**Background**

Pathology and teaching laboratories post glass microscope slides and keep them in freezers. One day they send a single slide, the next day twenty-five. Loose slides chip and scratch each other, and a large slide box sent for one slide travels nearly empty. They need a stackable, snap-shut mailer that carries each slide flat and apart from the others.

**Goals**

- Each place takes one slide, 75 to 76.2 mm long, 25 to 26 mm wide and 1 to 1.2 mm thick, specimen up.
- A cover glass up to 22 mm wide, within the middle 60 mm, may stand 0.25 mm above the slide. Nothing may touch it, either in transit or during closing.
- Any number from 1 to 25 slides joins into one parcel.
- One packed slide measures at most 100 x 35 x 20 mm and weighs at most 20 g. Twenty-five stand at most 160 mm high.
- Gloved fingers take a slide out without tools, so one end must come at least 3 mm clear of its surroundings.
- It closes with a click and opens by hand, each with no more than 5 N. Closed, it withstands a 5 N check pull.
- Each slide has a smooth writing area of at least 70 x 4 mm, readable in the stack.

**Constraints**

- Service from -80 to +80 °C; washed in water with mild detergent, or wiped with 70% ethanol.
- It must not crack under a 50 N thumb in the middle, or when pushed shut with 50 N.
- It keeps out fingers and dirt coarser than 2 mm. It need not hold liquid.
- It accepts a 2.5 mm cable tie as a tamper seal.
- Volume is 1,000,000 single-slide units a year.
- The maker is an injection moulder. Its moulds have slides that draw straight out, but no lifters, and long walls under about 0.7 mm do not fill reliably.

# The design

**One slide or twenty-five**

The hard part of this brief is the range. A fixed box for 25 slides needs 25 x 1.2 = 30 mm for the glass alone, so it fails the 20 mm limit when it carries one. Single boxes with hinged lids meet that limit, but they don't join into a parcel, and the hinge has to survive -80 °C. Polypropylene, the usual plastic for a moulded hinge, is brittle there.

So I make one tray that is also the lid of the tray below. N slides take N + 1 trays, and the top one stays empty. A separate flat lid would need a second mould, while the underside of every tray has to close the one below anyway. I count the tray as the unit sold.

The stack limit allows a pitch of about 6 mm. I take 5 mm. That leaves a side wall with 4.75 mm of flat height for writing, and 5 - 1.1 = 3.9 mm between neighbouring tabs for a fingertip. The 20 g limit leaves about 7 g a tray once the heaviest slide (6 g) is in, so walls of 1 to 1.5 mm will do.

The material is high-impact polystyrene (HIPS). It keeps some toughness in the cold, shrinks little and evenly in the mould, and stands water, detergent and a wipe with ethanol.

**The pocket, and getting the glass out**

The pocket is 77.1 x 26.3 mm. From 20 to -80 °C its length shrinks by 77.1 x 9e-5 x 100 = 0.69 mm and the glass by 0.07 mm, so the longest slide keeps 0.28 mm. The widest keeps about 0.1 mm.

A thumb notch in the long wall would spoil the writing face and interrupt the rail. Instead the floor is flat for 54 mm, then ramps down 1.2 mm into a well at each end. Pressing one end rocks the slide about the edge of the flat, 27 mm from the middle. The slope is 1.2 in 11.55, or 5.9 degrees, and the far end rises at least 6.5 mm. Its underside then stands 3.8 mm above the rims. The press takes 0.047 N x 27 / 8 = 0.16 N.

The floor is 1.5 mm thick in the middle and 1.1 mm under the wells, because the underside follows the ramps. A 50 N thumb on a 10 mm patch bends the 26.2 mm span with 50 x (26.2/4 - 10/8) = 265 N·mm. On a strip as wide as the span that gives 27 MPa. At 1.1 mm in the middle it would be 50 MPa.

The tray above keeps the glass in. A rib across its front end and two short pads at each end hang 0.5 mm above a 1 mm slide, over the bare ends only.

**Rails that come out of the mould**

The trays could snap straight down, with hooks on the side walls. Even if a hook arm used the full 5 mm of wall at 0.7 mm thick, a 0.4 mm deflection would strain it by 1.5 x 0.7 x 0.4 / 25 = 1.7%. HIPS springs back from about 1.2%. A knock on the face would also load such hooks in their opening direction.

So the trays slide together. Each rim carries four lips, 8 mm long at a pitch of 21.5 mm, pointing inward. Four lugs under each long wall have toes that point outward. The next tray is set down 10.75 mm behind its place, the lugs drop between the lips, and a push forward runs the toes underneath. They overlap by 0.55 mm, or 0.4 mm on one side when the 0.15 mm side play is taken up. Bevels on rims and toes centre a tray that is set down up to 0.85 mm aside, and tapered noses lead the toes in. A full stack of 1 mm slides hangs 2.4 N on its top tray when lifted by it, or 0.3 N on each hook. All of this lies inside the outer faces, which stay smooth.

The width follows: 26.5 mm between the lips, then 0.7 mm of lip and 0.7 mm of rim on each side, makes 29.3 mm. With its draft the rim is 0.68 mm thick, just under the maker's limit of about 0.7 mm, so the moulder has yet to confirm that it fills; if not, it must grow to 0.75 mm.

The lips are undercuts, and there are no lifters. I therefore leave the channel under them open at the rear, with the rear wall ending at the step. A forked slide with two blades then draws straight out backwards. The toes open to the outside and release with the two side slides that form the long walls. Six ejector marks are set 0.1 mm below the floor, so that the glass never rocks on one.

The front rib meets the inside of the front wall below it, and that is the stop.

**The click**

The rails hold the trays down, so the latch only has to stop them sliding back. A 9.6 mm tab, 1.1 mm thick, stands out from the front wall. A 1 mm slot frees just under half of its width, which leaves a leaf that lies across the tray and bends up and down. That gives the finger a longer lever than a tongue pointing forward in the same 9.6 mm.

The leaf has a quarter-round peg on top and another below, turned the other way. Curve rides over curve on closing, then two nearly upright faces oppose each other. The pegs overlap by 0.65 mm, and the catch faces have about 0.5 mm of end play. The locked tabs are unloaded, so they don't creep, and ethanol finds no stressed plastic there to crack.

To open, a fingertip lifts the corner of the upper tab. The tray first rises 0.2 mm in its rails, and the leaf bends by the other 0.45 mm. If its root were clamped rigidly, the strain would be about 2.2%, which is too much. In fact it hangs on a thin front wall that twists, and I estimate 0.9% and 2 N. A gusset 4.5 mm wide and 1.5 mm deep under the root, with 0.6 mm blends, stiffens the tab at the slot's end.

A 3.8 mm hole in the fixed part of the tab takes the tie.

**Making and packing**

With four cavities, a million trays are 250,000 shots, or about 1,400 hours at 20 s each. Trays are degated and bagged, with nothing to assemble. The user lays down a tray, puts in a slide, sets the next tray on behind its place and pushes until it clicks, then repeats. The tie goes in last.

**Check against the brief**

- Slide sizes: met at room temperature. At -80 °C a 26 mm wide slide has only about 0.1 mm left, which moulding tolerance can use up, so that fit is to be tested.
- Cover glass: to be tested. In closing, the front rib and its pads pass 0.3 mm above a 1.2 mm slide, so a 0.25 mm cover glass has only 0.05 mm left, which warp of the tray can use up. The rib and its pads should end 0.2 mm higher, which leaves 0.25 mm.
- One packed slide: met, at 89.5 x 29.5 x 13.7 mm with play and the top peg, and about 16 g.
- Twenty-five slides: met, at 139 mm with every joint lifted.
- End of slide 3 mm clear: met, 3.8 mm.
- Closing and opening within 5 N: to be tested. I estimate about 2 N for each.
- 5 N check pull: to be tested. I expect the tab's root to begin to yield at about 7 N.
- Writing area: met, about 78 x 4.75 mm.
- Temperature: to be tested, for the slide's fit and the latch at -80 °C and for the tray's shape at +80 °C.
- Cleaning: met. Xylene and acetone attack HIPS, so the mountant must be dry.
- 50 N thumb: to be tested. 27 MPa is just past the yield of about 25 MPa, so a lasting dent is possible. The floor must first grow to 1.7 mm, for 21 MPa.
- 50 N push: to be tested. As a plain cantilever the front wall would see 35 MPa, so its corners and the tab must share the load. That share has to be worked out before release, or the wall thickened from 1.1 to 1.4 mm, for 22 MPa.
- Fingers and dirt: met. The two rear corners stay open, about 2 mm wide and at most 1.6 mm high with the upper tray risen in its rails, and finer grit gets in.
- Cable tie: met, with 3.3 mm left when the end play is taken up.
- Volume: met, in about 1,400 hours a year, or 2,800 if every slide goes alone and takes two trays.

The latch is the weak spot. Nothing limits the lift, and I expect the root to yield at about 3 N on the corner. Pressing the lower tab down instead needs the whole 0.65 mm, about 1.3% strain, which is slightly too much. The 3.9 mm finger gap is tight for a glove. All three stay open. The leaf needs a stop that limits its lift, and an overlap of 0.55 mm would bring the press down to 1.1%. A pitch of 5.5 mm would give the finger 4.4 mm, with 25 slides still only about 152 mm high.

design.py (build123d, millimetres) builds the pieces and their assembly, and ends with product, the parts list, where each made piece names the folder of its shop programs. Its other words: bodies: what moves as one, the first standing still; joints: a tree, each at 0 in the pose drawn; after: joints that move first; loose: taken away before the rest moves; order: each copy with the way it comes from, and how far; show: about six seconds of the product at work; prop: only held or worked on; limbs: a latch, tab or flap that bends as part of its piece; carries: the load of its use; yearly: how many are made in a year; spec: the ratings, loads, sizes and flows of such a product; turn: leaves its place by turning.

FILE: design.py
from math import atan, degrees, radians, tan

from build123d import *


# One moulding is both base and cover: the next tray drops in behind its place and slides toward +x until the pegs click.
LENGTH, WIDTH, HEIGHT = 79.4, 29.3, 6.2
PITCH = 5  # height of a wall, and from tray to tray in a stack
FOOT = HEIGHT - PITCH  # the lugs and ribs reach this far below the walls, for lips and toes that fill
FRONT_R, REAR_R, EDGE_R = 0.8, 0.4, 0.25
DRAFT, INNER_DRAFT = 1, 0.5  # the lesser one in the pocket and on the ribs
SLOPE, INNER_SLOPE = tan(radians(DRAFT)), tan(radians(INNER_DRAFT))

# Pocket for an ISO 8037-1 microscope slide, 75 to 76.2 x 25 to 26 x 1 to 1.2, with its cover glass; the glass is still free at -80 C
POCKET_L, POCKET_W, POCKET_R, LEAD_IN = 77.1, 26.3, 0.1, 0.5
SEAT_Z, WELL_Z, SEAT_L = 3.5, 2.3, 54
RAMP_L = (POCKET_L - SEAT_L) / 2
FLOOR, UNDER_R = 1.5, 0.4  # under the wells the floor ramps down to the walls' lower edge
UNDER_Z = SEAT_Z - FLOOR
MARK_D, MARK_DEPTH, MARK_GRID = 6.5, 0.1, (21.5, 16, 3, 2)  # ejector marks, set in from the rail cores
# The matt grain of floor and tab is left off

# Rails: the walls of the next tray ride on the rims and lips, and the toes of its lugs run under the lips
RIM = 0.7
RIM_EDGE = (0.4, 0.5)  # width and height of the bevel between the lips, which leads the toes down
HOOKS, HOOK_L, HOOK_PITCH = 4, 8, 21.5
LIP_W, LIP_EDGE = 0.7, 0.15
LIP_T, HOOK_SLOPE = 0.6, tan(radians(12))  # lips and toes are this thick at the root, and meet on a self-locking slope
PLAY, RISE = 0.15, 0.2  # on each side of the lugs; above and below the toes
LUG_T, HEEL = 0.8, 0.6  # the heel is bevelled to clear the cover glass below
TOE_EDGE, NOSE = (0.3, 0.2), (2, 0.3, 0.2)  # bevel under the toe; length of its nose, and what that loses in width and height
STEP_Z = PITCH - RISE
RIM_Y = WIDTH / 2 - RIM
LIP_Y = RIM_Y - LIP_W
NECK_Y, TOE_Y = LIP_Y - PLAY, RIM_Y - PLAY
FRONT_X = POCKET_L / 2 + (STEP_Z - WELL_Z) * INNER_SLOPE  # inside of the front wall
HOOK_XS = [(i - (HOOKS - 1) / 2) * HOOK_PITCH for i in range(HOOKS)]
STROKE = HOOK_PITCH / 2  # from where the lugs drop between the lips to the stop

# Underside
RIB_T, RIB_L, RIB_H = 1.2, 24, 1.6  # the front rib is the stop, the rear one shuts the channel over the rear wall
REAR_RIB_X = -39.3  # its outer face
PAD_X, PAD_Y, PAD_W = 35, 9, 1  # four pads keep the slide below in its pocket by its bare ends

# Tab and latch
TAB_L, TAB_T, TAB_R = 9.6, 1.1, 4
SLOT_W, SLOT_END = 1, 1.2
GUSSET_L, GUSSET_W, GUSSET_H = 8.5, 4.5, 1.5  # a straight bar under the root keeps the bending off the slot's end
GUSSET_R, GUSSET_DRAFT, GUSSET_RAMP = 0.6, 5, 3  # its blends, the draft of its sides, and its run-out toward the tip
GUSSET_Y = SLOT_END + (SLOT_W - GUSSET_W) / 2
HOLE_D, HOLE_AT = 3.8, (44, -9.8)
PEG_X, PEG_Y = 44.6, 7.5
PEG_L, PEG_W, PEG_TOP_W, PEG_R = 3, 2.6, 1.2, 0.3
CATCH = 0.65  # overlap of the pegs of two trays, of which the rails' play takes RISE
PEG_GAP = 0.45  # between their catch faces at the stop, so that the pegs, which lean as the tabs bend, click before it
PEG_H = (PITCH - TAB_T + CATCH) / 2
TAB_Z = HEIGHT - TAB_T
TIP_X = LENGTH / 2 + TAB_L
SLOT_X = (LENGTH + SLOT_W) / 2

SLIDE = (76.2, 25.4, 1)  # the user's slide


def under_lip(y):
    """Height of the lips' underside."""
    return HEIGHT - LIP_T + (RIM_Y - y) * HOOK_SLOPE


def over_toe(y):
    """Height of the toes' upper face."""
    return under_lip(y) - PITCH - RISE


def make_room(length, width, z, floor_z, fall, radius, side, lean):
    """A room of this size at z, which opens upward (side 1) or downward (side -1) from a floor whose ramps drop by fall."""
    end_z, far_z = floor_z - fall / RAMP_L * (LENGTH - SEAT_L) / 2, floor_z + side * HEIGHT
    with BuildPart() as room:
        with BuildSketch(Plane.XY.offset(z)):
            Rectangle(length, width)
        extrude(amount=HEIGHT)
        draft(room.faces().filter_by(Plane.XY, reverse=True), Plane.XY.offset(z), -side * lean)
        with BuildSketch(Plane.XZ):
            with BuildLine():
                Polyline((0, floor_z), (SEAT_L / 2, floor_z), (LENGTH / 2, end_z), (LENGTH / 2, far_z), (0, far_z))
                mirror(about=Plane.YZ)
            make_face()
        extrude(amount=WIDTH, both=True, mode=Mode.INTERSECT)
        floor = room.edges().filter_by_position(Axis.Z, end_z, floor_z + radius)
        fillet(floor - floor.sort_by_distance((0, 0, floor_z)).filter_by(Axis.Y)[:2], radius)
    return room.part


def make_recess():
    """The pocket, and above its step the channel, which is open at the rear."""
    pocket = make_room(POCKET_L, POCKET_W, WELL_Z, SEAT_Z, SEAT_Z - WELL_Z, POCKET_R, 1, INNER_DRAFT)
    edge_y, edge_z = RIM_Y + RIM_EDGE[0], HEIGHT - RIM_EDGE[1]
    with BuildPart() as recess:
        with BuildSketch(Plane.YZ.offset(FRONT_X)):
            with BuildLine():
                Polyline((0, STEP_Z), (RIM_Y, STEP_Z), (RIM_Y + (edge_z - STEP_Z) * SLOPE, edge_z), (edge_y, HEIGHT),
                         (edge_y, 2 * HEIGHT), (0, 2 * HEIGHT))
                mirror(about=Plane.YZ)
            make_face()
        extrude(amount=LENGTH, dir=(-1, 0, 0))
        draft(recess.faces().sort_by(Axis.X)[-1], Plane.XY.offset(STEP_Z), -INNER_DRAFT)
        add(pocket)
        chamfer(recess.edges().filter_by(Axis.Y).sort_by_distance((-FRONT_X, 0, STEP_Z))[0], LEAD_IN)
        with Locations((0, 0, SEAT_Z)), GridLocations(*MARK_GRID):
            Cylinder(MARK_D / 2, 2 * MARK_DEPTH)
    return recess.part


def make_hooks():
    """A lip on the +y rim, and the lug below it."""
    root_y, back_y, nose_x = RIM_Y + RIM_EDGE[0], NECK_Y - LUG_T, HOOK_L / 2 - NOSE[0]
    with BuildPart() as hooks:
        # The toe, whose nose tapers in width and height to find its way under a lip
        with BuildSketch(Plane.YZ):
            Polygon((NECK_Y, 0), (TOE_Y - TOE_EDGE[0], 0), (TOE_Y, TOE_EDGE[1]), (TOE_Y, over_toe(TOE_Y)),
                    (NECK_Y, over_toe(NECK_Y)), align=None)
        extrude(amount=HOOK_L / 2, both=True)
        for normal in ((NOSE[1] / NOSE[0], 1, 0), (NOSE[2] / NOSE[0], HOOK_SLOPE, 1)):
            split(bisect_by=Plane((nose_x, TOE_Y, over_toe(TOE_Y)), z_dir=normal), keep=Keep.BOTTOM)

        # The lug's neck and the lip
        with BuildSketch(Plane.YZ):
            Polygon((back_y, HEEL), (back_y + HEEL, 0), (NECK_Y, 0), (NECK_Y, UNDER_Z), (back_y - UNDER_Z * SLOPE, UNDER_Z), align=None)
            Polygon((LIP_Y, under_lip(LIP_Y)), (root_y, under_lip(root_y)), (root_y, HEIGHT),
                    (LIP_Y + LIP_EDGE, HEIGHT), (LIP_Y, HEIGHT - LIP_EDGE), align=None)
        extrude(amount=HOOK_L / 2, both=True)
    return hooks.part


def make_ribs():
    """The stop rib, the rear rib, and the two pads on each."""
    with BuildPart() as ribs:
        with BuildSketch(Plane.XY.offset(RIB_H)):
            with Locations((FRONT_X + RIB_H * INNER_SLOPE - RIB_T / 2, 0)):
                Rectangle(RIB_T, RIB_L)
            with GridLocations(PAD_X + FRONT_X, 2 * PAD_Y, 2, 2):
                Rectangle(FRONT_X - PAD_X, PAD_W)
        extrude(amount=-RIB_H, taper=INNER_DRAFT)
        with BuildSketch(Plane.YZ.offset(REAR_RIB_X)):
            Polygon((-RIB_L / 2, 0), (RIB_L / 2, 0), (TOE_Y, FOOT), (TOE_Y, RIB_H), (-TOE_Y, RIB_H), (-TOE_Y, FOOT), align=None)
        extrude(amount=RIB_T)
    return ribs.part


def make_peg():
    """A quarter-round tooth on z = 0: catch face at x = 0, cam toward -x."""
    with BuildPart() as peg:
        with BuildSketch(Plane.XZ):
            Ellipse(PEG_L, PEG_H)
            Polygon((-PEG_L, 0), (0, 0), (-PEG_H * SLOPE, PEG_H), (-PEG_L, PEG_H), align=None, mode=Mode.INTERSECT)
        extrude(amount=PEG_W, both=True)
        with BuildSketch(Plane.YZ):
            Polygon((-PEG_W / 2, 0), (PEG_W / 2, 0), (PEG_TOP_W / 2, PEG_H), (-PEG_TOP_W / 2, PEG_H), align=None)
        extrude(amount=2 * PEG_L, both=True, mode=Mode.INTERSECT)
        fillet(peg.edges().filter_by(GeomType.LINE, reverse=True).sort_by(SortBy.LENGTH)[-2:], PEG_R)
    return peg.part


def make_tab():
    """The tab hangs on the near part of the front wall; beyond the slot's end it is the latch's spring."""
    with BuildPart() as tab:
        with BuildSketch(Plane.XY.offset(HEIGHT)) as plan:
            Polygon((POCKET_L / 2, -WIDTH / 2), (TIP_X, -WIDTH / 2), (TIP_X, WIDTH / 2), (LENGTH / 2, WIDTH / 2),
                    (LENGTH / 2, PEG_Y), (POCKET_L / 2, PEG_Y), align=None)
            with Locations((SLOT_X, SLOT_END + WIDTH / 2)):
                SlotOverall(WIDTH, SLOT_W, rotation=90, mode=Mode.SUBTRACT)
            fillet(plan.vertices().group_by(Axis.X)[-1], TAB_R)
            fillet(plan.vertices().group_by(Axis.Y)[-1].sort_by(Axis.X)[0], FRONT_R)
            with Locations(HOLE_AT):
                Circle(HOLE_D / 2, mode=Mode.SUBTRACT)
        extrude(amount=-TAB_T - GUSSET_H, taper=DRAFT)

        # Of that blank, the plate and the gusset stay
        with BuildSketch(Plane.YZ) as section, Locations((GUSSET_Y, TAB_Z)):
            Rectangle(2 * WIDTH, HEIGHT, align=(Align.CENTER, Align.MIN))
            Trapezoid(GUSSET_W, GUSSET_H, 90 - GUSSET_DRAFT, rotation=180, align=(Align.CENTER, Align.MIN))
            fillet(section.vertices().filter_by_position(Axis.X, -WIDTH / 2, WIDTH / 2), GUSSET_R)
        extrude(amount=LENGTH, mode=Mode.INTERSECT)
        with BuildSketch(Plane.XZ), Locations((LENGTH / 2 + GUSSET_L, TAB_Z)):
            Polygon((0, 0), (-GUSSET_RAMP, -GUSSET_H), (TAB_L, -GUSSET_H), (TAB_L, 0), align=None)
        extrude(amount=WIDTH, both=True, mode=Mode.SUBTRACT)
    return tab.part


def make_tray():
    recess, hooks, ribs, tab, peg = make_recess(), make_hooks(), make_ribs(), make_tab(), make_peg()
    hollow = make_room(LENGTH - 2 * UNDER_R, 2 * NECK_Y, 0, UNDER_Z, UNDER_Z - FOOT, UNDER_R, -1, DRAFT)
    with BuildPart() as tray:
        # Body and tab
        with BuildSketch(Plane.XY.offset(HEIGHT)) as plan:
            Rectangle(LENGTH, WIDTH)
            fillet(plan.vertices().group_by(Axis.X)[-1], FRONT_R)
            fillet(plan.vertices().group_by(Axis.X)[0], REAR_R)
        extrude(amount=-PITCH, taper=DRAFT)
        fillet(tray.edges().group_by(Axis.Z)[0], EDGE_R)
        add(tab)

        # Hollow, pocket and channel; then the ribs, the rails and the two pegs
        add([hollow, recess], mode=Mode.SUBTRACT)
        add(ribs)
        with Locations([(x, 0, 0) for x in HOOK_XS]):
            add([hooks, hooks.mirror(Plane.XZ)])
        with Locations((PEG_X, PEG_Y, HEIGHT)):
            add(peg)
        with Locations((PEG_X + PEG_GAP, PEG_Y, TAB_Z)):
            add(peg, rotation=(0, 180, 0))  # catches behind the peg of the tray below
    return tray.part


def make_slide():
    with BuildPart() as slide:
        Box(*SLIDE, align=(Align.CENTER, Align.CENTER, Align.MIN))
    return slide.part


if __name__ == "__main__":
    tray, slide = make_tray(), make_slide()
    assembly = Compound(children=[
        Location((0, 0, 0)) * tray,  # Tray-1
        Location((0, 0, SEAT_Z)) * slide,  # Slide-1
    ])

ROCK = round(degrees(atan((SEAT_Z - WELL_Z) / RAMP_L)), 1)  # the slide tips until it lies on the ramp
LEAF_Y = GUSSET_Y + GUSSET_W / 2 + GUSSET_R  # beyond the gusset's blend the tab is a leaf of even thickness
ROOT_Y = 0.7  # the line that the leaf turns about, within the gusset, which gives a little with the front wall
FLEX = round(degrees(atan(CATCH / (PEG_Y - ROOT_Y))), 1)  # one tab alone moves its peg by the whole overlap
FREE = round(degrees(atan((CATCH - RISE) / (PEG_Y - ROOT_Y))), 1)  # lifted by its tab, a tray first rises in the rails
LIFT = 15
WEIGHT, LOADED, DRAG = 0.05, 0.1, 0.04  # newtons: a slide, a tray with its slide, and that on the rails
SLIDE_END = [3 - SLIDE[0] / 2, -SLIDE[1] / 2, SEAT_Z + SLIDE[2] / 2]
SLIDE_TOP = [SLIDE[0] / 2 - 3, 0, SEAT_Z + SLIDE[2]]
TAB_CORNER = [TIP_X - 2.5, WIDTH / 2 - 1.5, TAB_Z]
ON_STACK = {"mate": "mailer tray below", "grip": "Tray-1", "at": [0, -WIDTH / 2, SEAT_Z], "source": "worked"}

product = {
    "name": "Stackable microscope slide mailer",
    "yearly": 1000000,
    "pieces": {
        "Tray": {"folder": "tray", "material": "HIPS", "finish": "#66d696 plastic"},
        "Slide": {"bought": "microscope slide 76.2 x 25.4 x 1", "material": "soda-lime glass", "finish": "clear", "grams": 4.8, "prop": True},
    },
    "bodies": {"tray": ["Tray-1"], "slide": ["Slide-1"]},
    "joints": [{"name": "glass", "type": "turn-slide", "on": "tray", "moves": "slide", "at": [SEAT_L / 2, 0, SEAT_Z], "axis": [0, 0, 1],
                "about": [0, 1, 0], "range": {"slide": [0, LIFT], "turn": [0, ROCK]}, "after": {"glass.turn": ROCK}, "loose": True}],
    # The leaf bends, and the gusset and front wall twist with it
    "limbs": [{"name": "tab", "of": "Tray-1", "box": [[SLOT_X, LEAF_Y, 0], [TIP_X + 1, WIDTH, 2 * HEIGHT]],
               "at": [PEG_X, ROOT_Y, HEIGHT - TAB_T / 2], "axis": [1, 0, 0], "range": [-FLEX, FLEX]}],
    "order": [{"put": ["Tray-1"]}, {"put": ["Slide-1"], "from": [0, 0, 1], "travel": LIFT}],
    "show": [
        {"move": {"tab": FREE}, "seconds": 0.6},
        {"move": {"tab": 0}, "seconds": 0.3},
        {"move": {"glass.turn": ROCK}, "seconds": 1},
        {"move": {"glass.slide": LIFT}, "seconds": 1.2},
        {"move": {"glass.turn": 0}, "seconds": 0.6},
        {"move": {"glass.slide": 0}, "seconds": 1.2},
        {"move": {"tab": -FREE}, "seconds": 0.7},
        {"move": {"tab": 0}, "seconds": 0.3},
    ],
    "carries": [{"on": ["Tray-1"], "newtons": 2.4}],  # 25 slides and the trays over them
    "spec": {
        "loads": [{"on": "Tray-1", "newtons": 50, "way": [0, 0, -1], "at": [0, 0, SEAT_Z]},  # a thumb on the floor
                  {"on": "Tray-1", "newtons": 50, "way": [1, 0, 0], "at": [FRONT_X, 0, HEIGHT - FOOT / 2]},  # the tray above against its stop
                  {"on": "Tray-1", "newtons": 5, "way": [-1, 0, 0], "at": [PEG_X, PEG_Y, HEIGHT + PEG_H - CATCH / 2]}],  # a pull to check the latch
        "size": [LENGTH + TAB_L, WIDTH, None],
        "mates": [["Slide-1", "slide"]],
        "wetted": ["Tray-1"], "meets": ["water", "ethanol"], "range_c": [-80, 80],  # holds no liquid, and is wet only when washed
        "acts": [
            {"act": "lay the slide in", "joint": "glass.slide", "from": LIFT, "to": 0, "grip": "Slide-1", "at": SLIDE_END, "hold": "Tray-1",
             "by": [], "curve": [[LIFT, -WEIGHT], [0, -WEIGHT]], "source": "worked"},
            {"act": "set the tray on the stack", **ON_STACK, "from": LIFT, "to": 0, "by": [], "curve": [[LIFT, -LOADED], [0, -LOADED]]},
            {"act": "push the tray home", **ON_STACK, "from": STROKE, "to": 0,
             "by": ["its lower peg on the mate's upper peg", "both tabs", "friction on the rails"],
             "curve": [[STROKE, DRAG], [3.1, DRAG], [2, 1.4], [1, 1.8], [PEG_GAP, 1.7], [0.35, DRAG], [0, DRAG]]},
            {"act": "lift the tab", "joint": "tab", "from": 0, "to": FREE, "grip": "Tray-1", "at": TAB_CORNER, "hold": "Tray-1",
             "by": ["tab"], "curve": [[0, 0], [FREE, 2]], "source": "worked"},
            {"act": "draw the tray back", **ON_STACK, "from": 0, "to": STROKE, "by": ["friction on the rails, while the tab is lifted"],
             "curve": [[0, 1.1], [PEG_L, 1.1], [PEG_L + 1, DRAG], [STROKE, DRAG]]},
            {"act": "lift the tray off", **ON_STACK, "from": 0, "to": LIFT, "by": [], "curve": [[0, LOADED], [LIFT, LOADED]]},
            {"act": "press one end of the slide", "joint": "glass.turn", "from": 0, "to": ROCK, "grip": "Slide-1", "at": SLIDE_TOP, "hold": "Tray-1",
             "by": [], "curve": [[0, 0.16], [ROCK, 0.15]], "source": "worked"},
            {"act": "pick the slide out", "joint": "glass.slide", "from": 0, "to": LIFT, "grip": "Slide-1", "at": SLIDE_END, "hold": "Tray-1",
             "by": [], "curve": [[0, WEIGHT], [LIFT, WEIGHT]], "source": "worked"},
        ],
    },
}
